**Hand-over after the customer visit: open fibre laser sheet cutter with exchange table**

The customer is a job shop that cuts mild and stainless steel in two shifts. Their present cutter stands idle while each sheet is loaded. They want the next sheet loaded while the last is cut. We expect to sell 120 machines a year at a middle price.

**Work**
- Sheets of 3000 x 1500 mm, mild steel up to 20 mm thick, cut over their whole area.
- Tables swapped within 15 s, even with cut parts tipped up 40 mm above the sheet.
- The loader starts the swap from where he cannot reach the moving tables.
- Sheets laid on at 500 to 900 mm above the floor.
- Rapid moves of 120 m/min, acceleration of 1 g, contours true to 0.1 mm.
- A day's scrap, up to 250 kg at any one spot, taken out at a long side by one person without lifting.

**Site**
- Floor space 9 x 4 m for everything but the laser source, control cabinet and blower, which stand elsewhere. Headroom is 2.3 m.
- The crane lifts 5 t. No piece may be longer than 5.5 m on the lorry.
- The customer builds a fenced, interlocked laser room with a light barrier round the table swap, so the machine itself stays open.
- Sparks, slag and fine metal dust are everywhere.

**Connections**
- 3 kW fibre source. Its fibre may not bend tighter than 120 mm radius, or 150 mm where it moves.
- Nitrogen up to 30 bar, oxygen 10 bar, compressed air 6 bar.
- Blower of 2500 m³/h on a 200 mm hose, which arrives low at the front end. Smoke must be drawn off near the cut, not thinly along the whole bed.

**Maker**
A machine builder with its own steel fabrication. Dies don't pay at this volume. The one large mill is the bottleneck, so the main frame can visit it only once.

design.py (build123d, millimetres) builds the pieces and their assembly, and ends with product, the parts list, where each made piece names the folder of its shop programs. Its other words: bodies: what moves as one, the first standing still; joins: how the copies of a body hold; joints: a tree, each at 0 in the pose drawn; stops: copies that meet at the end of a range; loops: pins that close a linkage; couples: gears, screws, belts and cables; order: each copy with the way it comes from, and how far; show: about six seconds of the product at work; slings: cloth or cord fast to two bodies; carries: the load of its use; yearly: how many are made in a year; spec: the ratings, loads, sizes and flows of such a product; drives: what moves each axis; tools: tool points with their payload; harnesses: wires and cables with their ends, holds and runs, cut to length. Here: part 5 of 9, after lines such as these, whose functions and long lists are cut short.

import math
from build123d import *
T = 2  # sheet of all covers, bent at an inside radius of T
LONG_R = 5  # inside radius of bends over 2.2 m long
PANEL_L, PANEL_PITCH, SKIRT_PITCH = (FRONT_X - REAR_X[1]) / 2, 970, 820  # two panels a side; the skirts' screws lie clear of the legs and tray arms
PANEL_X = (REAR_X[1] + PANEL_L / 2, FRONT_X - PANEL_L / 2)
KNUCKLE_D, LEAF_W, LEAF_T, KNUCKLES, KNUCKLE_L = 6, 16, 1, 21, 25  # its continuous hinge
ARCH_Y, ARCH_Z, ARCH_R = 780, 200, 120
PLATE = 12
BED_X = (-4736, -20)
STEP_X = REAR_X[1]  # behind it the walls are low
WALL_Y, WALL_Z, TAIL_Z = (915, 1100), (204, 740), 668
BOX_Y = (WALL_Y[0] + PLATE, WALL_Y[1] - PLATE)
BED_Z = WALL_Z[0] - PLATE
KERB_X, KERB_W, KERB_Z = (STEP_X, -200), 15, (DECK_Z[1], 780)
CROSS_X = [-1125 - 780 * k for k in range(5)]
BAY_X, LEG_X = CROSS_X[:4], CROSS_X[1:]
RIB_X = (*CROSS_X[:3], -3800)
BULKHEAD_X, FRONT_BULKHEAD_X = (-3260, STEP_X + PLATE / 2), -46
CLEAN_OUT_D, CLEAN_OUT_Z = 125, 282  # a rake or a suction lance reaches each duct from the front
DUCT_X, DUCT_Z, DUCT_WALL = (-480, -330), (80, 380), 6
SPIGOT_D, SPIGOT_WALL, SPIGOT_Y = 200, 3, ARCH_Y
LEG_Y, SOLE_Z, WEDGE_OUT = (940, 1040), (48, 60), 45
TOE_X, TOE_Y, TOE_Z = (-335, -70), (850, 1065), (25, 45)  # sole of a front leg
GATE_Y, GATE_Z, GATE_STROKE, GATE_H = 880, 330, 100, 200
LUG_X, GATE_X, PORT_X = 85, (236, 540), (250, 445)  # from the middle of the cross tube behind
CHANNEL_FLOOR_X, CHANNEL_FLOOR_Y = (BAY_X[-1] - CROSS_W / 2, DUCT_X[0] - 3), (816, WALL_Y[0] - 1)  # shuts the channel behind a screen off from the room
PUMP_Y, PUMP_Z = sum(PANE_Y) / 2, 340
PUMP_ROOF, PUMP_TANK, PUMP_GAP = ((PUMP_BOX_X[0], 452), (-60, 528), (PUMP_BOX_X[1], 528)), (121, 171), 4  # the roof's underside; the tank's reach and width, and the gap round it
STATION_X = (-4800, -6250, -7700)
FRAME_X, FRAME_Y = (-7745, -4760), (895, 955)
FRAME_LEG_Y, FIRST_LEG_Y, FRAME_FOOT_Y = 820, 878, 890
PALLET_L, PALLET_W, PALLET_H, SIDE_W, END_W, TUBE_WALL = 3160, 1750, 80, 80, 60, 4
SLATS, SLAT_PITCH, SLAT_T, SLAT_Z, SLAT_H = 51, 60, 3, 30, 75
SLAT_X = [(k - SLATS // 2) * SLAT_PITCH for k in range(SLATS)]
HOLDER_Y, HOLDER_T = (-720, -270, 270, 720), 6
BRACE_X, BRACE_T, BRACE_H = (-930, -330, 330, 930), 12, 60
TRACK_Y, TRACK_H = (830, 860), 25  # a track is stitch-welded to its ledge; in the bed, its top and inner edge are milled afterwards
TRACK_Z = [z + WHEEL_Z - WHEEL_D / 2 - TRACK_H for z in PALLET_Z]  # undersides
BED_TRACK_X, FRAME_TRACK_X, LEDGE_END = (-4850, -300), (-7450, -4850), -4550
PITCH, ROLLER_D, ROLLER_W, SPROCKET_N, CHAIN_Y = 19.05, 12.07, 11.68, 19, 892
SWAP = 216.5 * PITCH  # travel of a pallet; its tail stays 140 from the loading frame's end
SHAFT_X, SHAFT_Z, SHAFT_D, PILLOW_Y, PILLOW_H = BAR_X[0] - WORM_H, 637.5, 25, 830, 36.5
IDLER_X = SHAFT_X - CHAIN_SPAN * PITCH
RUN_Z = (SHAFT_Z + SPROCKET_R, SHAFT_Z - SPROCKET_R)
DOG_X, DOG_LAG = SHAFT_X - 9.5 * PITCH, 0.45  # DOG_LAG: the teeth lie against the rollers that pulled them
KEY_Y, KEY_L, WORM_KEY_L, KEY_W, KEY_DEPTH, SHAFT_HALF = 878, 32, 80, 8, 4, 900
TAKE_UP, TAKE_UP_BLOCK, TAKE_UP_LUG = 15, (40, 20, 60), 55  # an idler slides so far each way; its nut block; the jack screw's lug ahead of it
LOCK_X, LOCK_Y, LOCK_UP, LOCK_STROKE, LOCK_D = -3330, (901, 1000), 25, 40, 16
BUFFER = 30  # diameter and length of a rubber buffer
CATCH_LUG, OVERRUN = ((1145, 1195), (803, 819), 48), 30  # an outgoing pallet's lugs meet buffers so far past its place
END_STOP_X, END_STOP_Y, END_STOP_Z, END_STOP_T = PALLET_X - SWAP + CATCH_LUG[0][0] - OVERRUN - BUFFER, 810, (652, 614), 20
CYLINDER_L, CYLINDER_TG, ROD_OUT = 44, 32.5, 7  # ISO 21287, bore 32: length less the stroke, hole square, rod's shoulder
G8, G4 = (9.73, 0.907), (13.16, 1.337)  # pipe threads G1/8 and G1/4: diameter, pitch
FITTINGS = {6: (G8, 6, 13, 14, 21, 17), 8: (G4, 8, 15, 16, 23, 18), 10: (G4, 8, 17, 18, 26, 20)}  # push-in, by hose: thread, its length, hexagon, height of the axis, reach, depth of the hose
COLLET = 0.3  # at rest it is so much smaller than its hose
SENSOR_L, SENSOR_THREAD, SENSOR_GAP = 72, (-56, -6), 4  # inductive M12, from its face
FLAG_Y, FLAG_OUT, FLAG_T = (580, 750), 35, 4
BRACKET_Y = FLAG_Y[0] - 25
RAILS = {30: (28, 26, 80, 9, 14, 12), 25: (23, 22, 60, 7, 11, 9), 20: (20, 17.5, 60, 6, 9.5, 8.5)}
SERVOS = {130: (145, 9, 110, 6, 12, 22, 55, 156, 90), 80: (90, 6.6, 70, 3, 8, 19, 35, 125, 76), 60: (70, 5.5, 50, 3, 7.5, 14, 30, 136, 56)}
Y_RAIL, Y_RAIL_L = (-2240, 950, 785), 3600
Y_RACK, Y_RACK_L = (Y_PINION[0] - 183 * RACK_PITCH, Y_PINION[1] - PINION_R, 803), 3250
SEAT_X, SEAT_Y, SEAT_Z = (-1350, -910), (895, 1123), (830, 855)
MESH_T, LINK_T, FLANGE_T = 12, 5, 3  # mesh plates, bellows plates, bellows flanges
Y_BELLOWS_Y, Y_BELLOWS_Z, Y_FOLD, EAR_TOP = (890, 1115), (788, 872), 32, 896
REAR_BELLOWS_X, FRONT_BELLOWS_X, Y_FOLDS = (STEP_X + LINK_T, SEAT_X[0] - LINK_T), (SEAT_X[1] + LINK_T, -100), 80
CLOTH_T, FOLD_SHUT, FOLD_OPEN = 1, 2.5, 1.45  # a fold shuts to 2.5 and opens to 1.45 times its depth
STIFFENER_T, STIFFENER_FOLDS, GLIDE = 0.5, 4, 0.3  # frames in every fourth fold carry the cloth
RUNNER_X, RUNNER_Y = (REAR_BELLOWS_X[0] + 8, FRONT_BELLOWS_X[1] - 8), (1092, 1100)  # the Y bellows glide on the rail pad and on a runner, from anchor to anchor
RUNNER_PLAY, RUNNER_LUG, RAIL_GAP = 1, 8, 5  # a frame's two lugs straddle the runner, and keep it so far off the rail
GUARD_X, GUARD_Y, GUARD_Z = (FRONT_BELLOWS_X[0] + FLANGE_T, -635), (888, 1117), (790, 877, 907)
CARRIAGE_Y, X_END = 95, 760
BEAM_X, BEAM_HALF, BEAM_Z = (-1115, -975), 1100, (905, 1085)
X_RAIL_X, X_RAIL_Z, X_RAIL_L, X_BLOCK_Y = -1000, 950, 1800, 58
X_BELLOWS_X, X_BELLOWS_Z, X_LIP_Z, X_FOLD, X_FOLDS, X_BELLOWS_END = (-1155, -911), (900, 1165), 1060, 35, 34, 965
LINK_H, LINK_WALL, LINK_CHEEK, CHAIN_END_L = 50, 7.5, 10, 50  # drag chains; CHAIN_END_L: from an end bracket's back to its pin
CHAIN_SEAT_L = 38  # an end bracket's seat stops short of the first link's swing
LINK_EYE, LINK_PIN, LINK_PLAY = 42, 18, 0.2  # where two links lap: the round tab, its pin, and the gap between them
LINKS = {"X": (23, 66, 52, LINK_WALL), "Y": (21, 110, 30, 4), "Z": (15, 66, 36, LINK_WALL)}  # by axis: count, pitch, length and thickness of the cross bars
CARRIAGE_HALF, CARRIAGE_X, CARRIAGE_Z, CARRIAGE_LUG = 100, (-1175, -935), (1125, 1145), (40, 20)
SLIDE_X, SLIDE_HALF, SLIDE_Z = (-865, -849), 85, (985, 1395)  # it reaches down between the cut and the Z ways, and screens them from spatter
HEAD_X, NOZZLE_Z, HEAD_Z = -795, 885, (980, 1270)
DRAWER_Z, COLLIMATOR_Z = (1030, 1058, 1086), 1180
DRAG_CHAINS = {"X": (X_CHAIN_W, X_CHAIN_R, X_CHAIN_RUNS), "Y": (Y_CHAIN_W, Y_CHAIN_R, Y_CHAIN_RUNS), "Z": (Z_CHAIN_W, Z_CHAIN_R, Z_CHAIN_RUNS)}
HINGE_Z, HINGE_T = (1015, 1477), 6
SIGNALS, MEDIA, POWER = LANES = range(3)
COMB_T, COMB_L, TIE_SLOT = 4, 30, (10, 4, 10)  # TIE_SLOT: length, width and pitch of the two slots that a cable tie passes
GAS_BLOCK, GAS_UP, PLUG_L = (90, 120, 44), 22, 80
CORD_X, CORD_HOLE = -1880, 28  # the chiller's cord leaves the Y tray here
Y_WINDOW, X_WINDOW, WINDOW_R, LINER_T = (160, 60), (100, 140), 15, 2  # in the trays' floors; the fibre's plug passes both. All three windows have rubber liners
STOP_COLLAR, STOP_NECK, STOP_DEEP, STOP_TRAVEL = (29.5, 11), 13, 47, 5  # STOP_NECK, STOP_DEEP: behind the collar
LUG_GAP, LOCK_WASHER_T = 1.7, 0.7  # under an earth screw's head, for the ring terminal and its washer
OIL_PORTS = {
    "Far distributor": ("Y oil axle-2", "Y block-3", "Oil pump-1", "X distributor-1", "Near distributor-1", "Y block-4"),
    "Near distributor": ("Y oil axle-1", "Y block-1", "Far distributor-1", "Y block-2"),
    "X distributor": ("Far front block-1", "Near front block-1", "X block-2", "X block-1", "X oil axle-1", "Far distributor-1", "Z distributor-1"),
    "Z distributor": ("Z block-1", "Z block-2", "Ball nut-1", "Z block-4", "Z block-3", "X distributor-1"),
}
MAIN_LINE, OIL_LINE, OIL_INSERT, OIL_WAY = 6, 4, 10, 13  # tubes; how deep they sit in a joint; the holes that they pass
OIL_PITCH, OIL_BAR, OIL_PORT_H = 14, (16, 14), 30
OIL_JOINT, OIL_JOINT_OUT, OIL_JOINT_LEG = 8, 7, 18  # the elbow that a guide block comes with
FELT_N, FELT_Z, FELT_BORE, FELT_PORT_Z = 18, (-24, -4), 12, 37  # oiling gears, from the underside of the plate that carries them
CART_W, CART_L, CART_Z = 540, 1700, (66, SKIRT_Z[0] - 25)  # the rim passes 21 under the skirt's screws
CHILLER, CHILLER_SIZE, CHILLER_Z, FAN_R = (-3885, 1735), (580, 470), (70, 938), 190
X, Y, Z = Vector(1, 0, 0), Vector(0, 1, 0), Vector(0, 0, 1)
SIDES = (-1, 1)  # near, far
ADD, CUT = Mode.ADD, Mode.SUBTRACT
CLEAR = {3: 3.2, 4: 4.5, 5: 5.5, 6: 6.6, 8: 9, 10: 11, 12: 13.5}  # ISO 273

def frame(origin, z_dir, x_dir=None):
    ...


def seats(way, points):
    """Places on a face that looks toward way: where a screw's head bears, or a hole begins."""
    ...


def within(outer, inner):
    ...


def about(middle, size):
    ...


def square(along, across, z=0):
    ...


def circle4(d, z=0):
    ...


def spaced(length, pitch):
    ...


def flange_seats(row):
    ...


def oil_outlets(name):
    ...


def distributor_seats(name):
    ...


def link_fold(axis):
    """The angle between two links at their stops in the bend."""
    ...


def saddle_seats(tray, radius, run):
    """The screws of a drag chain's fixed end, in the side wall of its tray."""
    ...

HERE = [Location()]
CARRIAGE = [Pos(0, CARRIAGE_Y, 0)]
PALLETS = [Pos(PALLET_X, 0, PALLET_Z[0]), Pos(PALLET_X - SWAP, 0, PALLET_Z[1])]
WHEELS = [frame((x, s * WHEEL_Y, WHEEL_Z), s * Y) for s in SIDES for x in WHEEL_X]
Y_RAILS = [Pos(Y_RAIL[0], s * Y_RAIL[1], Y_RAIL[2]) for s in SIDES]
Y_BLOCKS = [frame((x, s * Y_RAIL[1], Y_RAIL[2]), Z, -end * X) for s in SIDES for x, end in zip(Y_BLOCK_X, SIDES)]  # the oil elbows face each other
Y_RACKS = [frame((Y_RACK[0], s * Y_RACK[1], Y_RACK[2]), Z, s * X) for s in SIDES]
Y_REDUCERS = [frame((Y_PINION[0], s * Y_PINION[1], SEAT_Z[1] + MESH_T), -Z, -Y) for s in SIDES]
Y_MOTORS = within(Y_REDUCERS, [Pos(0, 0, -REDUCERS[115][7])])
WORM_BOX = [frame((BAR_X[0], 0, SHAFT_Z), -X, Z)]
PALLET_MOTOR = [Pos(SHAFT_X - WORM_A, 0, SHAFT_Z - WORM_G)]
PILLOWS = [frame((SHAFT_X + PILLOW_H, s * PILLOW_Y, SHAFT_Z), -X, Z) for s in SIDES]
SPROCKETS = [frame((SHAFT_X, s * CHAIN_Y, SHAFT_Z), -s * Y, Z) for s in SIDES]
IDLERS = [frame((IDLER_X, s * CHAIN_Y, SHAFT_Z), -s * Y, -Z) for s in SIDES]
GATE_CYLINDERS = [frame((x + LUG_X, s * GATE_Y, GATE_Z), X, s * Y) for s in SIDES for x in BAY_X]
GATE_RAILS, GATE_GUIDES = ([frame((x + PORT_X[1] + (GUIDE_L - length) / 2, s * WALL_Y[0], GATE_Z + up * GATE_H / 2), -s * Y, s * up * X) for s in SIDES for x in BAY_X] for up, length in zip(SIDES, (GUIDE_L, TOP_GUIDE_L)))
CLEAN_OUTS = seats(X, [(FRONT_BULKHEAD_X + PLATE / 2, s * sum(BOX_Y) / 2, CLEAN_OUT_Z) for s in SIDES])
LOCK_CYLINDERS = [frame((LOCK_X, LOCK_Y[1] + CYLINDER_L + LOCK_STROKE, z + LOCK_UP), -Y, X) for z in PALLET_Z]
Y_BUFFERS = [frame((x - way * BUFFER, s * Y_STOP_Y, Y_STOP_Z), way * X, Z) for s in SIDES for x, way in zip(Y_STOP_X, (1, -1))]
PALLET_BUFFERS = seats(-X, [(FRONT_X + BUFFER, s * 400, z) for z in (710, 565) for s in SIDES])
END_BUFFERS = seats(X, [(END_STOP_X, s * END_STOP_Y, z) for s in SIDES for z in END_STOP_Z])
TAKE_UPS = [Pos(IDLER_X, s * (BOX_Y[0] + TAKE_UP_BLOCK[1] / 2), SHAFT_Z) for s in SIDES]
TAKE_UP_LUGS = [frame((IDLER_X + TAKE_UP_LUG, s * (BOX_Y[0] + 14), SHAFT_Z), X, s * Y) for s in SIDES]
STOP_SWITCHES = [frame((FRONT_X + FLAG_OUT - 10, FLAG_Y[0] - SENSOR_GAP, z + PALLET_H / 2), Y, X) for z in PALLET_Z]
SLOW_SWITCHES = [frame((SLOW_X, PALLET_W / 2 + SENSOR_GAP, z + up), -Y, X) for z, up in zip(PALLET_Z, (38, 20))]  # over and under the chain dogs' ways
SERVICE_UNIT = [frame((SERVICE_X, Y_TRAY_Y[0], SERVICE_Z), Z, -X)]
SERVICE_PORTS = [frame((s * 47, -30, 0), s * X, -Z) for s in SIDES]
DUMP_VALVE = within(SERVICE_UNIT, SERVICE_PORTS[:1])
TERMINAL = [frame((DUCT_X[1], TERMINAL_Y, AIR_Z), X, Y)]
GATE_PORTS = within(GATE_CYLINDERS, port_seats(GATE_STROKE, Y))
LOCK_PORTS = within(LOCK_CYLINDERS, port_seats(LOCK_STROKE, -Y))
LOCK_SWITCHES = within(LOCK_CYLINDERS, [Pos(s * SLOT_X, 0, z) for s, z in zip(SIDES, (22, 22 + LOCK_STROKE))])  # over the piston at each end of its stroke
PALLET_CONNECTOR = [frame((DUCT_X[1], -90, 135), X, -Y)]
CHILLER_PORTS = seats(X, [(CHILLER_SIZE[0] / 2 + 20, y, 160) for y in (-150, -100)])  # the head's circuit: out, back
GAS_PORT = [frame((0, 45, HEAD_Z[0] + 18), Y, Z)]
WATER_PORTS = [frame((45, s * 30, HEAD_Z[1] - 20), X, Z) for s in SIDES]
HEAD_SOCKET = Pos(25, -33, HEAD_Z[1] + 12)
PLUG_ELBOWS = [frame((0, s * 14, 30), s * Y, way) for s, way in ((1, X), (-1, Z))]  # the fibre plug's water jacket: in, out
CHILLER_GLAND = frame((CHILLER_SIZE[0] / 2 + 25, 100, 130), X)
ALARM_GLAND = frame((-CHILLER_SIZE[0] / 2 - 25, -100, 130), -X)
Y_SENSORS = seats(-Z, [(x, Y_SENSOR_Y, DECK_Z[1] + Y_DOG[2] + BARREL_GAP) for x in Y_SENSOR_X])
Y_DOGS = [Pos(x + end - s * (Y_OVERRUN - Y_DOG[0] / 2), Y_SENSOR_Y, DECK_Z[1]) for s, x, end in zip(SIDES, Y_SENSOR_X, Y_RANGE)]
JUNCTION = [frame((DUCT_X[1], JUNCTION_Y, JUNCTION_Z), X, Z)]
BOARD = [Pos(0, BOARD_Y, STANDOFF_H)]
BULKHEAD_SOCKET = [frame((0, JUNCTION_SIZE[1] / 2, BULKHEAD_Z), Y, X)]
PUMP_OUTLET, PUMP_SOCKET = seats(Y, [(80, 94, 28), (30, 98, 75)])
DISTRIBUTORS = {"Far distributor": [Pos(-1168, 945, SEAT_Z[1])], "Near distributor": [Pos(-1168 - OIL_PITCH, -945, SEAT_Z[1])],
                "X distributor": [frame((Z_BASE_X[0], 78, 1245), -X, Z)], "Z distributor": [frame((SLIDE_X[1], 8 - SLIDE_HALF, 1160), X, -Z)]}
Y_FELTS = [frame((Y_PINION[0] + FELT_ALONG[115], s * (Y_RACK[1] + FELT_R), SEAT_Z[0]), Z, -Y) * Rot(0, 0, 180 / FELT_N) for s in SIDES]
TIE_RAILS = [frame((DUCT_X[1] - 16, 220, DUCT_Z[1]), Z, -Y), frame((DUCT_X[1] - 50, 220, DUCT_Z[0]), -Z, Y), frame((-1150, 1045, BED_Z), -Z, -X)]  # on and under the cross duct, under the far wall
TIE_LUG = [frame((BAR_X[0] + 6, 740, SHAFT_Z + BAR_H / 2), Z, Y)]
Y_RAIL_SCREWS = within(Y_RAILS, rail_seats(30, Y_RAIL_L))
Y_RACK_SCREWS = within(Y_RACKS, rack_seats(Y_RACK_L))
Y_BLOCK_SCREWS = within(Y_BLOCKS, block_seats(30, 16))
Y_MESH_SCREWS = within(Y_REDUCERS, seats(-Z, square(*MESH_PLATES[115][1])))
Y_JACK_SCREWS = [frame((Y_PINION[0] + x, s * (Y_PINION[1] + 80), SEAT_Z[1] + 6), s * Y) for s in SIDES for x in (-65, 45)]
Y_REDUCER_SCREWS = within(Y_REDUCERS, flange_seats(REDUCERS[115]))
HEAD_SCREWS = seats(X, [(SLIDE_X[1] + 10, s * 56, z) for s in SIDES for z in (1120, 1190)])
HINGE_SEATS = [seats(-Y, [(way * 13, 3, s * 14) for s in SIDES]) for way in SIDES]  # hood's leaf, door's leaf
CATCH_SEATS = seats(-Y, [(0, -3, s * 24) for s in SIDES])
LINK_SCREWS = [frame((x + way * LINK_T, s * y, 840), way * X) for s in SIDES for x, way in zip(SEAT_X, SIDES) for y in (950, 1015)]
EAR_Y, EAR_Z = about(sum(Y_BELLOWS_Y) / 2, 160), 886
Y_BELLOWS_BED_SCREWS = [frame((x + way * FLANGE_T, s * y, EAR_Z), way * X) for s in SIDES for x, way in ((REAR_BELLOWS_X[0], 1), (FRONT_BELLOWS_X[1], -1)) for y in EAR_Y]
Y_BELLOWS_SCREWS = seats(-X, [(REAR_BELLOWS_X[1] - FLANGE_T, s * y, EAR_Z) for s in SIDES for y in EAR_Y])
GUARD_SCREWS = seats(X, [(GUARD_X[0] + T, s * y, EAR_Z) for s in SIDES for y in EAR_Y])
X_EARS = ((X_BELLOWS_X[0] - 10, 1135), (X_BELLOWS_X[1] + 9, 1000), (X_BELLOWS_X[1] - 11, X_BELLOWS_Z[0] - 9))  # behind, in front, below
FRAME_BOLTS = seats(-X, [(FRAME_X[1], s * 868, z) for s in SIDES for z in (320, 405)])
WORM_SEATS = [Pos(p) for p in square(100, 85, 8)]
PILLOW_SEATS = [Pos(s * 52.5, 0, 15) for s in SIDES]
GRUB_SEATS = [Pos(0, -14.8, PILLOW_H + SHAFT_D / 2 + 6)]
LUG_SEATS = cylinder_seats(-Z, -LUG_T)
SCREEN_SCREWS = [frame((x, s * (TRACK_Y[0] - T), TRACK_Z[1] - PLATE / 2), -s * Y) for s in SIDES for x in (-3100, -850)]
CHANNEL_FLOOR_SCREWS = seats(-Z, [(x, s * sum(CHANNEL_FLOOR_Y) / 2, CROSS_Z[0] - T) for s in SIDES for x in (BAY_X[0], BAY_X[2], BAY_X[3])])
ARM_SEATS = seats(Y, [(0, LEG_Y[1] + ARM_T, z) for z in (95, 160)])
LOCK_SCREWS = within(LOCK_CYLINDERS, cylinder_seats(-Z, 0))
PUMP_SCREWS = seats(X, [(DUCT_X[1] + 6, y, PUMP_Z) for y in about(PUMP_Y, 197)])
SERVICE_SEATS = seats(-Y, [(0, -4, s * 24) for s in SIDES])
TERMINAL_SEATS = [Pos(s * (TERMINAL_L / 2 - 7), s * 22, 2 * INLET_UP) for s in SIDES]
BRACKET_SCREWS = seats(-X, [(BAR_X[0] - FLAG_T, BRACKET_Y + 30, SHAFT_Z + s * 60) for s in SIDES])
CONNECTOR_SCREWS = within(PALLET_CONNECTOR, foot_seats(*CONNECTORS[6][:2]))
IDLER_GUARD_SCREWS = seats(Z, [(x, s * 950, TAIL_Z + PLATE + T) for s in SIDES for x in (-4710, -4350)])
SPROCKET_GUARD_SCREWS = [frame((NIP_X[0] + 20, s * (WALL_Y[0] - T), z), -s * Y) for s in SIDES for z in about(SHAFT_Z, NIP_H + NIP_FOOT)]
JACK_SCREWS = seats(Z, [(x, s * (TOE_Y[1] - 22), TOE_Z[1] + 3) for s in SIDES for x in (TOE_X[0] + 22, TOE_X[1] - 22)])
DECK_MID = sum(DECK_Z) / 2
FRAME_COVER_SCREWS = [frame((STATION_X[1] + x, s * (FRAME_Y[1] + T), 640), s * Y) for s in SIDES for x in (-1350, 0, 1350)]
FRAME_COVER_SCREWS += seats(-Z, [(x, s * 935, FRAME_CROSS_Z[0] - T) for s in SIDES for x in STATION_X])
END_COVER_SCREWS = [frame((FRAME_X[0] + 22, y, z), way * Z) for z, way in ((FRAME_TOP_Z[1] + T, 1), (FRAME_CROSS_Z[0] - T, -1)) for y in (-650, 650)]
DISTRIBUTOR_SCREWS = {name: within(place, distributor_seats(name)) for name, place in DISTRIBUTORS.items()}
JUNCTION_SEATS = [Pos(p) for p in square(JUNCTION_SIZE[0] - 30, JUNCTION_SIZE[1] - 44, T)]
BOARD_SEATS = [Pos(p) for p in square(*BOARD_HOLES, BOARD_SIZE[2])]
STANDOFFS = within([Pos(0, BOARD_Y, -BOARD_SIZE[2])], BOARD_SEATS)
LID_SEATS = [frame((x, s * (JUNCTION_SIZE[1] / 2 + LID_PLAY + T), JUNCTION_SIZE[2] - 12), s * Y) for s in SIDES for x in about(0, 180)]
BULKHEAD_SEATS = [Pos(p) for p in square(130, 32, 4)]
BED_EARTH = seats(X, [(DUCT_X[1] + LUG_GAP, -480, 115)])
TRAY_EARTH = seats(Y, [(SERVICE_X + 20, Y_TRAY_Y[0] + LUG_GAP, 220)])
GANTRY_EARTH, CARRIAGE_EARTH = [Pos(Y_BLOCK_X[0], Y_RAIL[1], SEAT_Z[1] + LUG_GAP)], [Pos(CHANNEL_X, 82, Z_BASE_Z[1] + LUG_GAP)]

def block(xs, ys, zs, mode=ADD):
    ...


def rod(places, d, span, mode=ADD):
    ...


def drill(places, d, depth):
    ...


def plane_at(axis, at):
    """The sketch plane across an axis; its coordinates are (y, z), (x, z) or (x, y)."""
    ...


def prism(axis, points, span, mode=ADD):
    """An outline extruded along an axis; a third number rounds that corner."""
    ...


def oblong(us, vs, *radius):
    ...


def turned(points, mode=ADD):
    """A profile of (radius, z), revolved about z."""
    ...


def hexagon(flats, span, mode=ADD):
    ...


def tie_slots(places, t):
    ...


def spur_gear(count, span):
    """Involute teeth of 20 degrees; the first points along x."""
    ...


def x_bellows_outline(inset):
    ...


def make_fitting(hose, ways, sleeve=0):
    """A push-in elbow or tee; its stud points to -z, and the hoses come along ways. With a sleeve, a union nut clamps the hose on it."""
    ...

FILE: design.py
def make_stop_head():
    with BuildPart() as head:
        rod(HERE, 40, (20, 39))
        fillet(head.edges().group_by(Axis.Z)[-1], 9.5)
        fillet(head.edges().group_by(Axis.Z)[0], 1.5)
        rod(HERE, 15, (3, 20))
        rod(HERE, 18, (0, 3))
    return head.part


def make_release_head():
    with BuildPart() as head:
        rod(HERE, 15, (3, STOP_COLLAR[1] + STOP_TRAVEL + 1))
        fillet(head.edges().group_by(Axis.Z)[-1], 1)
        rod(HERE, 18, (0, 3))
    return head.part


def make_liner(size, depth):
    with BuildPart() as liner:
        for more, span, mode in ((5, (0, LINER_T), ADD), (0, (-depth, 0), ADD), (-LINER_T, (-depth, LINER_T), CUT)):
            prism(Z, oblong(*[about(0, side + 2 * more) for side in size], WINDOW_R + more), span, mode)
    return liner.part


def make_cord_grommet():
    r = CORD_HOLE / 2
    with BuildPart() as grommet:
        turned([(r - 3, -4), (r, -4), (r + 0.7, -T), (r, -T), (r, 0), (r + 4, 0), (r + 4, 3), (8, 10), (4.6, 10), (4.6, 2)])
    return grommet.part


def make_clean_out_plug():
    r = CLEAN_OUT_D / 2
    with BuildPart() as plug:
        turned([(0, 0), (r - 5, 0), (r - 5, -PLATE - 4), (r - 1, -PLATE - 4), (r + 0.7, -PLATE), (r, -PLATE), (r, 0), (r + 7, 0), (r + 7, 4), (6, 4), (6, 12), (12, 14), (12, 18), (0, 18)])
    return plug.part


def make_service_leaf(moving):
    """A leaf of the continuous hinge: the fixed one lies on the front panel, the moving one on the door's side."""
    half, face = KNUCKLES * KNUCKLE_L / 2, -KNUCKLE_D / 2 - 0.5
    with BuildPart() as leaf:
        block(*[(face, face + LEAF_T), (-face, LEAF_W)][::-1 if moving else 1], (-half, half))
        for z in spaced(2 * half, KNUCKLE_L)[moving::2]:
            rod(HERE, KNUCKLE_D, about(z, KNUCKLE_L - 0.2))
            block(*[(face, face + LEAF_T), (0, LEAF_W)][::-1 if moving else 1], about(z, KNUCKLE_L - 0.2))
        rod(HERE, 3 + 0.1 * moving, (-half, half), CUT if moving else ADD)
    return leaf.part


def make_distributor(name):
    screws, outlets = distributor_seats(name), oil_outlets(name)
    half = outlets[-1].position.X
    with BuildPart() as manifold:
        block(about(0, 2 * screws[1].position.X + 12), about(0, OIL_BAR[0]), (0, OIL_BAR[1]))
        rod(outlets, 11, (OIL_BAR[1] - OIL_PORT_H, -6))  # metering units and tube joints
        rod(outlets, 9, (-6, 0))
        for outlet, to in zip(outlets, OIL_PORTS[name]):
            drill([outlet], (MAIN_LINE if to == "Oil pump-1" else OIL_LINE) - COLLET, OIL_INSERT)
        drill(outlets, 2.5, OIL_PORT_H - OIL_BAR[1] / 2)
        rod(seats(X, [(0, 0, OIL_BAR[1] / 2)]), 4, about(0, 2 * half + 6), CUT)  # gallery
        drill(screws, CLEAR[5], OIL_BAR[1])
    return manifold.part


def make_oil_gear():
    with BuildPart() as gear:
        spur_gear(FELT_N, FELT_Z)
        rod(HERE, FELT_BORE + 0.1, FELT_Z, CUT)
    return gear.part


def make_oil_axle():
    (low, high), middle = FELT_Z, sum(FELT_Z) / 2
    with BuildPart() as axle:
        hexagon(17, (high + 0.2, 0))
        rod(HERE, FELT_BORE, (low - 2, 0))
        rod(HERE, 18, (low - 2, low - 0.2))
        rod(HERE, 10, (0, 15))
        rod(HERE, OIL_JOINT, (0, FELT_PORT_Z))
        drill([Pos(0, 0, FELT_PORT_Z)], OIL_LINE - COLLET, OIL_INSERT)
        rod(HERE, 2.5, (middle - 2, FELT_PORT_Z), CUT)
        rod(seats(X, [(0, 0, middle)]), 2, about(0, FELT_BORE), CUT)  # the oil soaks the felt from within
    return axle.part


def make_sensor_nut():
    with BuildPart() as nut:
        hexagon(17, (-4, 0))
        drill(HERE, 12, 4)
    return nut.part


def make_buffer():
    with BuildPart() as buffer:
        turned([(0, -20), (4, -20), (4, 0), (BUFFER / 2, 0), (BUFFER / 2, BUFFER - 2), (BUFFER / 2 - 2, BUFFER), (0, BUFFER)])
    return buffer.part


def make_wedge():
    with BuildPart() as wedge:
        prism(Z, oblong(about(0, 150), about(0, 100), 6), (0, SOLE_Z[0]))
        for y in (-50, 49):  # the partings between base, wedge and top
            prism(Y, [(-75, 11.5), (75, 19), (75, 20.5), (-75, 13)], (y, y + 1), CUT)
            prism(Y, [(-75, 35), (75, 27.5), (75, 29), (-75, 36.5)], (y, y + 1), CUT)
        rod(HERE, 20, (0, SOLE_Z[0]), CUT)
        with BuildSketch(plane_at(X, -75)):
            with Locations((0, SOLE_Z[0] / 2)):
                RegularPolygon(9.5, 6, major_radius=False)
        extrude(amount=11.4, dir=-X)
    return wedge.part


def make_levelling_foot():
    with BuildPart() as foot:
        turned([(0, 0), (35, 0), (35, 10), (18, 22), (10, 22), (10, 100), (0, 100)])
        hexagon(30, (22, 36))
    return foot.part


def make_castor_fork():
    with BuildPart() as fork:
        block(about(0, 30), about(0, 40), (-50, 0))
        block(about(0, 25), about(0, 40), (-50, -3), CUT)
        rod(seats(X, [(0, 0, 25 - CART_Z[0])]), 8, about(0, 30))
    return fork.part


def side_plates(axis, length, eye=True, pin=True):
    """Of a drag chain's link or bracket; z points into the bend. Their ends butt below the pins where the chain is straight, and above them where it is bent."""
    wide, high = DRAG_CHAINS[axis][0], LINK_H / 2
    lap, lean = (wide - LINK_CHEEK) / 2, high * math.tan(math.radians(link_fold(axis) / 2))
    inner, outer = (wide / 2 - LINK_CHEEK, lap - LINK_PLAY / 2), (lap + LINK_PLAY / 2, wide / 2)
    eyes, pins = ([frame((x, 0, 0), s * Y) for s in SIDES] for x in (0, length))
    with BuildPart() as plates:
        for s in SIDES:
            prism(Y, [(0, -high), (length, -high), (length, 0), (length - lean, high), (lean, high), (0, 0)], about(s * lap, LINK_CHEEK))
        if eye:
            rod(eyes, LINK_EYE + 2 * LINK_PLAY, (inner[0], outer[0]), CUT)
            rod(eyes, LINK_EYE, outer)
            rod(eyes, LINK_PIN + 2 * LINK_PLAY, outer, CUT)
        if pin:
            rod(pins, LINK_EYE + 2 * LINK_PLAY, (inner[1], outer[1]), CUT)
            rod(pins, LINK_EYE, inner)
            rod(pins, LINK_PIN, (inner[1], outer[1] - 1))
    return plates.part


def make_chain_link(axis):
    (_, pitch, long, thick), wide = LINKS[axis], DRAG_CHAINS[axis][0]
    with BuildPart() as link:
        add(side_plates(axis, pitch))
        for s in SIDES:  # cross bars
            block(about(pitch / 2, long), about(0, wide - 2 * LINK_CHEEK), (s * LINK_H / 2, s * (LINK_H / 2 - thick)))
    return link.part


def end_bracket(axis, moving):
    """A drag chain's first or last piece: the fixed one has the pins, the moving one the eyes."""
    wide, radius, runs = DRAG_CHAINS[axis]
    back, level = -runs[moving], SIDES[moving] * radius
    with Locations(frame((back + CHAIN_END_L, 0, level), -Z, -X) if moving else Pos(back, 0, level)):
        add(side_plates(axis, CHAIN_END_L, eye=moving, pin=not moving))
    for s in SIDES:
        block((back, back + CHAIN_SEAT_L), about(0, wide - 2 * LINK_CHEEK), (level + s * LINK_H / 2, level + s * (LINK_H / 2 - LINK_WALL)))


def make_chain_bracket(axis, moving, screws, ties):
    with BuildPart() as bracket:
        end_bracket(axis, moving)
        drill(screws, CLEAR[6], LINK_WALL)
        rod(screws, 14, (0, LINK_H), CUT)
        with Locations(ties[MEDIA] * Pos(5, 0, -COMB_T / 2)):
            Box(COMB_L + 10, DRAG_CHAINS[axis][0] - 2 * LINK_CHEEK, COMB_T)  # comb
        tie_slots(ties, COMB_T)
    return bracket.part


def make_chain_saddle(axis, tray):
    """The fixed bracket of a drag chain that lies in a tray: its saddle fills the tray's width."""
    wide, radius, (run, _) = DRAG_CHAINS[axis]
    span, low, half = (-run, CHAIN_END_L - run), -radius - LINK_H / 2, (tray[1] - tray[0]) / 2 - T
    with BuildPart() as saddle:
        prism(X, oblong((-half, half), (low, low + LINK_H + 6), LONG_R), span)
        block(span, about(0, wide), (low, low + LINK_H), CUT)
        block((sum(span) / 2, span[1]), about(0, wide + 0.6), (low, low + LINK_H + 0.3), CUT)  # the first link's eyes turn here
        end_bracket(axis, False)
        drill(saddle_seats(tray, radius, run), 4, 14)
    return saddle.part


def make_y_bellows(xs):
    (y0, y1), (z0, z1) = about(0, Y_BELLOWS_Y[1] - Y_BELLOWS_Y[0]), Y_BELLOWS_Z
    toe, sole, tip = Y_RAIL[1] - RAILS[30][0] / 2 - RAIL_GAP - sum(EAR_Y) / 2, Y_RAIL[2] + GLIDE, Y_RAIL[2] - RUNNER_LUG
    inner, outer = (y + s * RUNNER_PLAY - sum(EAR_Y) / 2 for s, y in zip(SIDES, RUNNER_Y))
    flanges = ((xs[0], xs[0] + FLANGE_T), (xs[1] - FLANGE_T, xs[1]))

    def outline(inset):
        return [(y0 + inset, z0), (y0 + inset, z1 - inset), (y1 - inset, z1 - inset), (y1 - inset, z0)]

    with BuildPart() as bellows:
        for span in flanges:
            block(span, (y0, y1), (z1, EAR_TOP))
            rod(seats(X, [(0, y - sum(EAR_Y) / 2, EAR_Z) for y in EAR_Y]), CLEAR[5], span, CUT)
        pleats(X, outline, xs, Y_FOLDS, Y_FOLD)
        for span in flanges:  # room for the link screws' heads
            rod(seats(X, [(0, p.position.Y - sum(EAR_Y) / 2, p.position.Z) for p in LINK_SCREWS[-2:]]), 12, span, CUT)
        for span in stiffeners(xs, Y_FOLDS):  # each stands on the rail pad and the runner, and bridges rail and rack
            fork = [(outer + RUNNER_LUG, z0), (outer + RUNNER_LUG, tip), (outer, tip), (outer, sole), (inner, sole), (inner, tip), (y1 - Y_FOLD, tip)]
            foot = [(y0 + Y_FOLD, z0 + 20), (toe, z0 + 10), (toe, sole), (y0 + Y_FOLD, sole), (y0 + Y_FOLD, z0)]
            prism(X, [*outline(1), *fork, *outline(Y_FOLD)[2:0:-1], *foot], span)
    return bellows.part


def make_x_bellows(s):
    ends = (CARRIAGE_Y + s * CARRIAGE_HALF, s * X_BELLOWS_END)
    inner, rail_top = x_bellows_outline(X_FOLD), BEAM_Z[1] + RAILS[25][1] + GLIDE
    with BuildPart() as bellows:
        for y, way, ears in zip(ends, (s, -s), (X_EARS[:2], X_EARS[::2])):
            for x, z in ears:
                block(about(x, 20), (y, y + way * FLANGE_T), about(z, 20))
                rod(seats(Y, [(x, y, z)]), CLEAR[5], (0, way * FLANGE_T), CUT)
        pleats(Y, x_bellows_outline, ends[::s], X_FOLDS, X_FOLD)
        for span in stiffeners(ends[::s], X_FOLDS):  # each stands on the top rail
            prism(Y, [*x_bellows_outline(1), *inner[:1:-1], (X_RAIL_X + 10, inner[1][1]), (X_RAIL_X + 10, rail_top), (X_RAIL_X - 10, rail_top), (X_RAIL_X - 10, inner[1][1]), *inner[1::-1]], span)
    return bellows.part


def stiffeners(span, folds):
    pitch = (span[1] - span[0] - 2 * FLANGE_T) / folds
    return [about(span[0] + FLANGE_T + k * pitch, STIFFENER_T) for k in range(STIFFENER_FOLDS, folds, STIFFENER_FOLDS)]


def pleats(axis, outline, span, folds, depth):
    """Folded cloth between two flanges."""
    step = (span[1] - span[0] - 2 * FLANGE_T) / (2 * folds)
    across = CLOTH_T * math.hypot(step, depth) / step
    creases = []
    for k in range(2 * folds + 1):
        inset = (depth - across) * (k % 2)
        plane = plane_at(axis, span[0] + FLANGE_T + k * step)
        creases.append([plane.from_local_coords(p) for p in outline(inset) + outline(inset + across)[::-1]])
    strips = [(a[i - 1], a[i], b[i], b[i - 1]) for a, b in zip(creases, creases[1:]) for i in range(len(a))]
    for start in (span[0], span[1] - FLANGE_T):
        prism(axis, outline(0) + outline(depth)[::-1], (start, start + FLANGE_T))
    add(Solid(Shell([Face(Wire.make_polygon(corners)) for corners in (creases[0], creases[-1], *strips)])))


def make_head_body():
    back, (low, top) = SLIDE_X[1] - HEAD_X, HEAD_Z
    with BuildPart() as body:
        prism(Z, oblong((back, 45), about(0, 90), 5), HEAD_Z)
        for z in {place.position.Z for place in HEAD_SCREWS}:  # lugs
            prism(X, [(-45, z - 22), (45, z - 22), (66, z - 10), (66, z + 10), (45, z + 22), (-45, z + 22), (-66, z + 10), (-66, z - 10)], (back, back + 10))
        turned([(0, NOZZLE_Z + 27), (18, NOZZLE_Z + 27), (18, NOZZLE_Z + 36), (26, NOZZLE_Z + 50), (37, NOZZLE_Z + 50), (37, low), (0, low)])  # sensor body
        turned([(0, top), (20, top), (20, top + 8), (25, top + 8), (25, top + 38), (17, top + 45), (0, top + 45)])  # fibre socket
        turned([(0, NOZZLE_Z), (5, NOZZLE_Z), (5, NOZZLE_Z + 27), (16, low + 30), (16, COLLIMATOR_Z), (18.5, COLLIMATOR_Z), (18.5, top - 10), (10, top - 10), (10, top + 45), (0, top + 45)], CUT)  # the beam's way
        for z in DRAWER_Z:
            block((-26, 45), about(0, 52), about(z, 18), CUT)
        rod(seats(Y, [(0, 0, low + 18)]), 8, (0, 45), CUT)  # cutting gas, under the last window
        rod([HEAD_SOCKET], 14, (-12, 0))  # socket M12
        drill(GAS_PORT, G4[0], 12.5)  # G1/4 port
        drill(WATER_PORTS, G4[0], 12.5)  # G1/4 ports
        drill(WATER_PORTS, 5, 80)  # the water goes round the collimator
        rod(seats(Y, [(-30, 0, top - 20)]), 4, about(0, 60), CUT)
        drill(within([Pos(-HEAD_X, 0, 0)], HEAD_SCREWS), CLEAR[6], 10)
    return body.part


def make_head_drawer():
    with BuildPart() as drawer:
        block((-26, 45), about(0, 52), about(0, 18))
        block((45, 50), about(0, 78), about(0, 26))
        rod(seats(X, [(50, s * 30, 0) for s in SIDES]), 12, (0, 6))
        rod(HERE, 32, (-9, 0), CUT)
        rod(HERE, 37, (0, 9), CUT)
    return drawer.part


def make_lens():
    with BuildPart() as lens:
        with BuildSketch(Plane.XZ):
            with BuildLine():
                Polyline((0, 7), (0, 0), (18.5, 0), (18.5, 4))
                RadiusArc((18.5, 4), (0, 7), -60)
            make_face()
        revolve(axis=Axis.Z)
    return lens.part


def make_ceramic_ring():
    with BuildPart() as ceramic:
        turned([(5.5, 15), (13, 15), (13, 22), (16, 22), (16, 27), (5.5, 27)])
    return ceramic.part


def make_ceramic_nut():
    with BuildPart() as nut:
        turned([(13.2, 19), (21, 19), (21, 35), (18, 35), (18, 22), (13.2, 22)])
    return nut.part


def make_fibre_plug():
    with BuildPart() as plug:
        turned([(0, -45), (10, -45), (10, 0), (14, 0), (14, PLUG_L - 35), (5, PLUG_L), (0, PLUG_L)])
        with Locations(*PLUG_ELBOWS):
            add(make_fitting(8, [X]))
        rod(PLUG_ELBOWS, 4.8, (-7, 1), CUT)
        turned(oblong((6.5, 10), (5, 38)), CUT)  # water jacket
    return plug.part


def make_hinge_leaf(way):
    knuckles = [about(0, 19.6)] if way > 0 else [(-22.5, -10), (10, 22.5)]
    with BuildPart() as leaf:
        block((way * (HINGE_T + 0.3), way * 21), (0, HINGE_T), about(0, 45))
        for span in knuckles:
            rod(HERE, 2 * HINGE_T - 1, span)
            block((0, way * 21), (0, HINGE_T - 1), span)
        rod(HERE, 4 + 0.1 * (way > 0), about(0, 45), CUT if way > 0 else ADD)
        drill(HINGE_SEATS[way > 0], 3.9, HINGE_T)
        rod(HINGE_SEATS[way > 0], 7.5, (0, HINGE_T), CUT)
    return leaf.part


def make_door_catch():
    with BuildPart() as catch:
        block((-6, 10), (-16, 0), about(0, 38))
        block((-6, 6), (-3, 0), about(0, 58))
        drill(CATCH_SEATS, 3.9, 3)
    return catch.part


def make_oil_pump():
    with BuildPart() as pump:
        prism(Z, oblong((6, PUMP_TANK[0]), about(0, PUMP_TANK[1]), 12), (-142, -12))  # tank
        block((0, 125), about(0, 179), (-12, -2))
        block((0, 6), about(0, 215), (-12, 12))
        block((8, 117), (-38, 80), (-2, 108))  # motor and timer
        rod([Pos(62, -62, 0)], 34, (-2, 20))  # filler
        rod([PUMP_OUTLET, PUMP_SOCKET], 15, (-20, 0))
        drill([PUMP_OUTLET], MAIN_LINE - COLLET, OIL_INSERT)
        drill(seats(X, [(6, y, 0) for y in about(0, 197)]), 7, 6)
    return pump.part


def make_chiller_cabinet():
    (long, wide), (low, top) = CHILLER_SIZE, CHILLER_Z
    with BuildPart() as cabinet:
        prism(Z, oblong(about(0, long), about(0, wide), 12), CHILLER_Z)
        rod([Pos(p) for p in square(long - 100, wide - 100)], 60, (0, low))  # feet
        drill([Pos(0, 0, top)], 2 * FAN_R - 20, 80)
        for x in about(0, 470):  # the side panel's latches
            block(about(x, 34), (-wide / 2 - 4, -wide / 2), about(862, 34))
        for y in (-155, -10):  # the two circuits' displays
            block((long / 2, long / 2 + 4), about(y, 70), about(822, 40))
        with Locations(*[(0, s * wide / 2, low + 90 + 30 * k) for s in SIDES for k in range(14)]):
            Box(long - 140, 8, 14, mode=CUT)  # air inlets
        rod(CHILLER_PORTS, 16, (-20, 0))
        rod([CHILLER_GLAND, ALARM_GLAND], 24, (-25, 0))
        drill(CHILLER_PORTS, 8 - COLLET, FITTINGS[8][5])
    return cabinet.part


def make_chiller_guard():
    with BuildPart() as guard:
        for r, z in ((FAN_R, 22), (FAN_R, 44), *((FAN_R - 30 * k, 66) for k in range(5))):
            turned(oblong((r - 5, r), about(z, 5)))
        rod(HERE, 90, (62, 70))
        with PolarLocations(0, 8):
            with Locations((FAN_R / 2, 0, 66)):
                Box(FAN_R + 4, 6, 6)
            with Locations((FAN_R - 1, 0, 33)):
                Box(6, 6, 66)
    return guard.part


def make_chiller_fan():
    with BuildPart() as fan:
        rod(HERE, 100, (-80, 40))
        with PolarLocations(100, 5):
            Box(125, 90, 2, rotation=(25, 0, 0))
    return fan.part


def make_cap_screw(d, length):
    head, key = {3: (5.5, 2.5), 4: (7, 3), 5: (8.5, 4), 6: (10, 5), 8: (13, 6), 12: (18, 10)}[d]
    with BuildPart() as screw:  # ISO 4762
        turned([(0, -length), (d / 2 - 0.6, -length), (d / 2, 0.6 - length), (d / 2, 0), (head / 2, 0), (head / 2, 0.9 * d), (head / 2 - 0.1 * d, d), (0, d)])
        hexagon(key, (0.45 * d, d), CUT)
    return screw.part


def make_button_screw(length, d=6):
    r, high, key = {4: (3.8, 2.2, 2.5), 6: (5.25, 3.3, 4)}[d]
    with BuildPart() as screw:  # ISO 7380
        turned([(0, -length), (0.4 * d, -length), (d / 2, 0.1 * d - length), (d / 2, 0), (r, 0), (r, 0.5), (0.9 * r, 0.42 * high), (0.42 * r, high), (0, high)])
        hexagon(key, (0.2 * d, high), CUT)
    return screw.part


def make_bolt(d, length):
    flats, high = {6: (10, 4), 8: (13, 5.3), 10: (16, 6.4), 12: (18, 7.5), 16: (24, 10)}[d]
    with BuildPart() as bolt:  # ISO 4017
        rod(HERE, d, (-length, 0))
        hexagon(flats, (0, high))
    return bolt.part


def make_set_screw(d, length):
    edge = min(0.12 * d, 0.6)
    with BuildPart() as screw:  # ISO 4026
        turned([(0, -length), (d / 2 - edge, -length), (d / 2, edge - length), (d / 2, 0), (0, 0)])
        hexagon(d / 2, (-0.39 * length, 0), CUT)
    return screw.part


def make_tapping_screw(d):
    with BuildPart() as screw:
        turned([(0, -9.5), (0.1 * d, -9.5), (d / 2, 0.8 * d - 9.5), (d / 2, 0), (0.95 * d, 0), (0.95 * d, 0.48 * d), (0.62 * d, 0.83 * d), (0, 0.83 * d)])
    return screw.part


def make_nut(d):
    flats, high = {6: (10, 5.2), 8: (13, 6.8), 10: (16, 8.4), 20: (30, 18)}[d]
    with BuildPart() as nut:  # ISO 4032
        hexagon(flats, (0, high))
        rod(HERE, d, (0, high), CUT)
    return nut.part


def make_lock_washer():
    with BuildPart() as washer:  # DIN 6797 A, M6
        with BuildSketch():
            Circle(5.5)
            Circle(3.2, mode=CUT)
            with PolarLocations(5.5, 8):
                Rectangle(2, 1.6, mode=CUT)
        extrude(amount=-LOCK_WASHER_T)
    return washer.part


# Places of all copies. In a pair the near copy comes first; the upper pallet's copies come before the lower's.
def shifted(y):
    return [Pos(0, -2 * y, 0), Location()]


def flipped(z):
    return [Pos(0, 0, 2 * z) * Rot(180, 0, 0), Location()]


def swung(x):
    return [Pos(2 * x, 0, 0) * Rot(0, 0, 180), Location()]


def along(xs, places=HERE):
    return [Pos(x, 0, 0) * place for place in places for x in xs]


def carried(places):
    return within(CARRIAGE, places)


def on_beam_axis(*heights):
    return [Pos(HEAD_X, CARRIAGE_Y, z) for z in heights]


def behind(sensors, depth):
    return within(sensors, [Pos(0, 0, -depth)])


def tracks(xs):
    return within(swung(sum(xs) / 2), [Pos(0, sum(TRACK_Y) / 2, z) for z in TRACK_Z])


LEDGES = [Pos(0, 0, z) * place for place in flipped(-PLATE / 2) for z in TRACK_Z]
LOCK_RODS = [LOCK_CYLINDERS[0] * Pos(0, 0, LOCK_STROKE), LOCK_CYLINDERS[1]]
SOLES = [frame((x, s * y, 0), Z, -s * Y) for xs, y in ((LEG_X, sum(LEG_Y) / 2), (STATION_X[:1], FIRST_LEG_Y + 15)) for s in SIDES for x in xs]
PANELS = along((0, PANEL_L), swung(PANEL_X[0]))
FRAME_FEET = [Pos(x, s * FRAME_FOOT_Y, 0) for s in SIDES for x in STATION_X[1:]]
PLACES = {
    # Bed
    "Wall floor": flipped(BED_Z + PLATE / 2),
    "Near inner wall": shifted(WALL_Y[0] + PLATE / 2)[:1],
    "Far inner wall": HERE,
    "Near outer wall": shifted(WALL_Y[1] - PLATE / 2)[:1],
    "Far outer wall": HERE,
    "Wall deck": flipped(DECK_MID),
    "Deck kerb": flipped(sum(KERB_Z) / 2),
    "Bulkhead": along(BULKHEAD_X, swung(0)),
    "Front bulkhead": swung(FRONT_BULKHEAD_X),
    "Wall rib": along(RIB_X, swung(0)),
    "Tail plate": swung(BED_X[0] - PLATE / 2),
    "Tail cap": flipped(TAIL_Z + PLATE / 2),
    "Cross tube": along(CROSS_X),
    "End wall": HERE,
    "Cross duct": HERE,
    "Duct cap": swung(sum(DUCT_X) / 2),
    "Channel floor": shifted(sum(CHANNEL_FLOOR_Y) / 2),
    "Channel floor screw": CHANNEL_FLOOR_SCREWS,
    "Exhaust spigot": seats(X, [(DUCT_X[1], SPIGOT_Y, ARCH_Z)]),
    "Front bar": HERE,
    "Bearing pad": PILLOWS,
    "Buffer post": PALLET_BUFFERS,
    "Near rail pad": HERE,
    "Far rail pad": HERE,
    "Rack pad": swung(Y_RACK[0]),
    "Stop block": Y_BUFFERS,
    "Bellows anchor": along((STEP_X, FRONT_BELLOWS_X[1]), shifted(sum(EAR_Y) / 2)),
    "Bellows runner": shifted(sum(RUNNER_Y) / 2),
    "Bed ledge": LEDGES[::2],
    "Lower bed ledge": LEDGES[1::2],
    "Chain guide": [frame(((SHAFT_X + IDLER_X) / 2, s * WALL_Y[0], z - ROLLER_D / 2), Z, s * X) for s in SIDES for z in RUN_Z],
    "Slag roof": along(BAY_X),
    "Spark shield": HERE,
    "Lock block": within(LOCK_CYLINDERS, [Pos(0, 0, CYLINDER_L + LOCK_STROKE)]),
    "Cylinder lug": GATE_CYLINDERS,
    "Hose duct": HERE,
    "Take-up lug": TAKE_UP_LUGS,
    "Idler shield": flipped(SHAFT_Z),

    "Gate rail": GATE_RAILS,
    "Y dog": Y_DOGS,
    "Tie rail": TIE_RAILS,
    "Tie lug": TIE_LUG,
    "Bed leg": along(LEG_X, shifted(sum(LEG_Y) / 2)),
    "Leg sole": SOLES,
    "Front leg": swung(sum(TOE_X) / 2)[:1],
    "Far front leg": HERE,
    "Front sole": swung(sum(TOE_X) / 2),
    "Jack pad": [Pos(p.position.X, p.position.Y, 0) for p in JACK_SCREWS],
    "Jack screw": JACK_SCREWS,
    "Levelling wedge": within(SOLES, [Pos(-WEDGE_OUT, 0, 0)]),
    "Oil pump": [Pos(DUCT_X[1], PUMP_Y, PUMP_Z)],
    "Pump screw": PUMP_SCREWS,
    "Clean-out plug": CLEAN_OUTS,
    # Fume gates and pallet locks
    "Gate guide": GATE_GUIDES,
    "Fume gate": along(BAY_X, within([Pos(0, 0, GATE_Z)], flipped(0))),
    "Gate cylinder": GATE_CYLINDERS,
    "Gate cylinder rod": GATE_CYLINDERS,
    "Gate cylinder screw": within(GATE_CYLINDERS, LUG_SEATS),
    "Gate screw": within(GATE_CYLINDERS, [Pos(0, 0, GATE_X[0] + 3 - LUG_X)]),
    "Near spatter screen": HERE,
    "Far spatter screen": HERE,
    "Screen screw": SCREEN_SCREWS,
    "Lock cylinder": LOCK_CYLINDERS,
    "Lock cylinder rod": LOCK_RODS,
    "Lock pin": within(LOCK_RODS, [Pos(0, 0, CYLINDER_L + LOCK_STROKE + ROD_OUT)]),
    "Lock screw": LOCK_SCREWS,
    "Lock switch": LOCK_SWITCHES,
    # Air circuit and pallet switches
    "Air service unit": SERVICE_UNIT,
    "Service unit screw": within(SERVICE_UNIT, SERVICE_SEATS),
    "Dump valve": DUMP_VALVE,
    "Supply elbow": within(DUMP_VALVE, [Pos(0, 0, 48)]),
    "Supply fitting": within(SERVICE_UNIT, SERVICE_PORTS[1:]),
    "Valve terminal": TERMINAL,
    "Valve terminal screw": within(TERMINAL, TERMINAL_SEATS),
    "Gate elbow": GATE_PORTS[:2 * len(BAY_X)],
    "Gate tee": GATE_PORTS[2 * len(BAY_X):],
    "Lock elbow": LOCK_PORTS,
    "Switch bracket": HERE,
    "Switch bracket screw": BRACKET_SCREWS,
    "Pallet sensor": STOP_SWITCHES + SLOW_SWITCHES,
    "Pallet sensor nut": within(STOP_SWITCHES, [Pos(0, 0, BRACKET_Y + SENSOR_GAP - FLAG_Y[0])]) + within(SLOW_SWITCHES, [Pos(0, 0, PALLET_W / 2 + SENSOR_GAP - BOX_Y[0])]),
    "Junction box": JUNCTION,
    "Junction box screw": within(JUNCTION, JUNCTION_SEATS),
    "Cable seal": JUNCTION,
    "Board standoff": within(JUNCTION, STANDOFFS),
    "Distribution board": within(JUNCTION, BOARD),
    "Board screw": within(JUNCTION, within(BOARD, BOARD_SEATS)),
    "Control connector": within(JUNCTION, BULKHEAD_SOCKET),
    "Control connector screw": within(JUNCTION, within(BULKHEAD_SOCKET, BULKHEAD_SEATS)),
    "Bed earth screw": BED_EARTH,
    "Earth lock washer": BED_EARTH + GANTRY_EARTH + carried(CARRIAGE_EARTH) + TRAY_EARTH,
    "Junction lid": JUNCTION,
    "Lid gasket": JUNCTION,
    "Lid screw": within(JUNCTION, LID_SEATS),
    # Loading frame and tracks
    "Frame cross tube": along([x - STATION_X[2] for x in STATION_X]),
    "Frame post": along(STATION_X, swung(0)),
    "Frame side tube": along(STATION_X[1:], shifted(sum(FRAME_Y) / 2)),
    "Frame top tube": swung(STATION_X[1]),
    "Frame end tube": HERE,
    "Frame ledge": LEDGES,
    "Frame leg": [Pos(x, s * y, 0) for s in SIDES for x, y in zip(STATION_X, (FIRST_LEG_Y, FRAME_LEG_Y, FRAME_LEG_Y))],
    "Frame sole": along(STATION_X[1:], swung(0)),
    "Joint plate": swung(FRAME_X[1] + PLATE / 2),
    "End stop": swung(END_STOP_X - END_STOP_T / 2),
    "End buffer": END_BUFFERS,
    "Frame bolt": FRAME_BOLTS,
    "Levelling foot": FRAME_FEET,
    "Foot nut": within(FRAME_FEET, [Pos(0, 0, SOLE_Z[1])]),
    "Bed track": tracks(BED_TRACK_X),
    "Frame track": tracks(FRAME_TRACK_X),
    "Frame side cover": swung(STATION_X[1]),
    "Frame end cover": HERE,
    "Frame cover screw": FRAME_COVER_SCREWS + END_COVER_SCREWS,
    # Pallets
    "Pallet side": within(PALLETS, swung(0)),
    "Pallet end": within(PALLETS, swung(0)),
    "Pallet brace": within(PALLETS, along(BRACE_X)),
    "Slat holder": within(PALLETS, [Pos(0, y, 0) for y in HOLDER_Y]),
    "Chain dog": within([Pos(DOG_X - DOG_LAG, 0, RUN_Z[0]), Pos(DOG_X + DOG_LAG - SWAP, 0, RUN_Z[1])], swung(0)),
    "Catch lug": within([pallet * Pos(0, 0, z) for pallet, z in zip(PALLETS, (-CATCH_LUG[2], PALLET_H))], shifted(sum(CATCH_LUG[1]) / 2)),
    "Axle boss": within(PALLETS, WHEELS),
    "Switch flag": PALLETS,
    "Calibration plate": PALLETS[:1],
    "Slat": within(PALLETS, [Pos(x, 0, SLAT_Z) for x in SLAT_X]),
    "Pallet wheel": within(PALLETS, WHEELS),
    "Wheel bearing outer": within(PALLETS, WHEELS),
    "Wheel bearing inner": within(PALLETS, WHEELS),
    "Wheel axle": within(PALLETS, WHEELS),
    # Exchange drive
    "Cross shaft": [Pos(SHAFT_X, 0, SHAFT_Z)],
    "Shaft key": [Pos(SHAFT_X, s * KEY_Y, SHAFT_Z + SHAFT_D / 2 - KEY_DEPTH) for s in SIDES],
    "Worm box key": [Pos(SHAFT_X, 0, SHAFT_Z + SHAFT_D / 2 - KEY_DEPTH)],
    "Worm box case": WORM_BOX,
    "Worm box wheel": WORM_BOX,
    "Worm box worm": PALLET_MOTOR,
    "Worm box bolt": within(WORM_BOX, WORM_SEATS),
    "Pallet motor case": PALLET_MOTOR,
    "Pallet motor shaft": PALLET_MOTOR,
    "Pallet motor bolt": within(PALLET_MOTOR, seats(Z, circle4(115, 10))),
    "Pallet connector": PALLET_CONNECTOR,
    "Connector screw": CONNECTOR_SCREWS,
    "Pillow block": PILLOWS,
    "Pillow block ring": PILLOWS,
    "Pillow set screw": within(PILLOWS, GRUB_SEATS),
    "Pillow block bolt": within(PILLOWS, PILLOW_SEATS),
    "Drive sprocket": SPROCKETS,
    "Sprocket set screw": within(SPROCKETS, seats(-X, [(-SHAFT_D / 2 - 25, 0, 18)])),
    "Idler sprocket": IDLERS,
    "Idler inner ring": IDLERS,
    "Idler spacer": IDLERS,
    "Idler bolt": within(IDLERS, [Pos(0, 0, 9) * Rot(0, 0, 30)]),
    "Take-up block": TAKE_UPS,
    "Take-up screw": within(TAKE_UP_LUGS, [Pos(0, 0, TAKE_UP_BLOCK[0] / 2 + 80 - TAKE_UP_LUG)]),
    "Take-up nut": within(TAKE_UP_LUGS, [Pos(0, 0, 20)]),
    "Near idler guard": HERE,
    "Far idler guard": HERE,
    "Idler guard screw": IDLER_GUARD_SCREWS,
    "Sprocket guard": flipped(SHAFT_Z),
    "Sprocket guard screw": SPROCKET_GUARD_SCREWS,
    "Roller chain": [Pos((SHAFT_X + IDLER_X) / 2, s * CHAIN_Y, SHAFT_Z) for s in SIDES],
    "Pallet buffer": PALLET_BUFFERS,
    # Y axis
    "Y rail": Y_RAILS,
    "Y rail screw": Y_RAIL_SCREWS,
    "Y block": Y_BLOCKS,
    "Y block screw": Y_BLOCK_SCREWS,
    "Y rack": Y_RACKS,
    "Y rack screw": Y_RACK_SCREWS,
    "Y buffer": Y_BUFFERS,
    "Rear Y bellows": within(swung(sum(REAR_BELLOWS_X) / 2), [Pos(0, sum(EAR_Y) / 2, 0)]),
    "Front Y bellows": within(swung(sum(FRONT_BELLOWS_X) / 2), [Pos(0, sum(EAR_Y) / 2, 0)]),
    "Anchor screw": Y_BELLOWS_BED_SCREWS,
    "Near end seat": HERE,
    "Far end seat": HERE,
    "Y sensor": Y_SENSORS,
    "Y sensor nut": behind(Y_SENSORS, SEAT_Z[1] - Y_SENSORS[0].position.Z),
    "Gantry earth screw": GANTRY_EARTH,
    "Near distributor": DISTRIBUTORS["Near distributor"],
    "Near distributor screw": DISTRIBUTOR_SCREWS["Near distributor"],
    "Far distributor": DISTRIBUTORS["Far distributor"],
    "Far distributor screw": DISTRIBUTOR_SCREWS["Far distributor"],
    "Y oil axle": Y_FELTS,
    "Y mesh plate": Y_REDUCERS,
    "Y mesh screw": Y_MESH_SCREWS,
    "Y jack screw": Y_JACK_SCREWS,
    "Y reducer case": Y_REDUCERS,
    "Y reducer shaft": Y_REDUCERS,
    "Y reducer hub": Y_REDUCERS,
    "Y reducer screw": Y_REDUCER_SCREWS,
    "Y motor case": Y_MOTORS,
    "Y motor shaft": Y_MOTORS,
    "Y motor screw": within(Y_MOTORS, flange_seats(SERVOS[130])),
    "Y pinion": Y_REDUCERS,
    "Y oil gear": Y_FELTS,
    "Bellows link": along(about(sum(SEAT_X) / 2, SEAT_X[1] - SEAT_X[0] + LINK_T), swung(0)),
    "Link screw": LINK_SCREWS,
    "Y bellows screw": Y_BELLOWS_SCREWS + GUARD_SCREWS,
    "Guard deck": shifted(sum(GUARD_Y) / 2),
    "Guard cheek": [Pos(0, s * y, 0) for s in SIDES for y in (GUARD_Y[0] - T / 2, GUARD_Y[1] + T / 2)],
    "Tray arm": along(LEG_X),
    "Tray arm screw": within(along(LEG_X), ARM_SEATS),
    "Y chain tray": HERE,
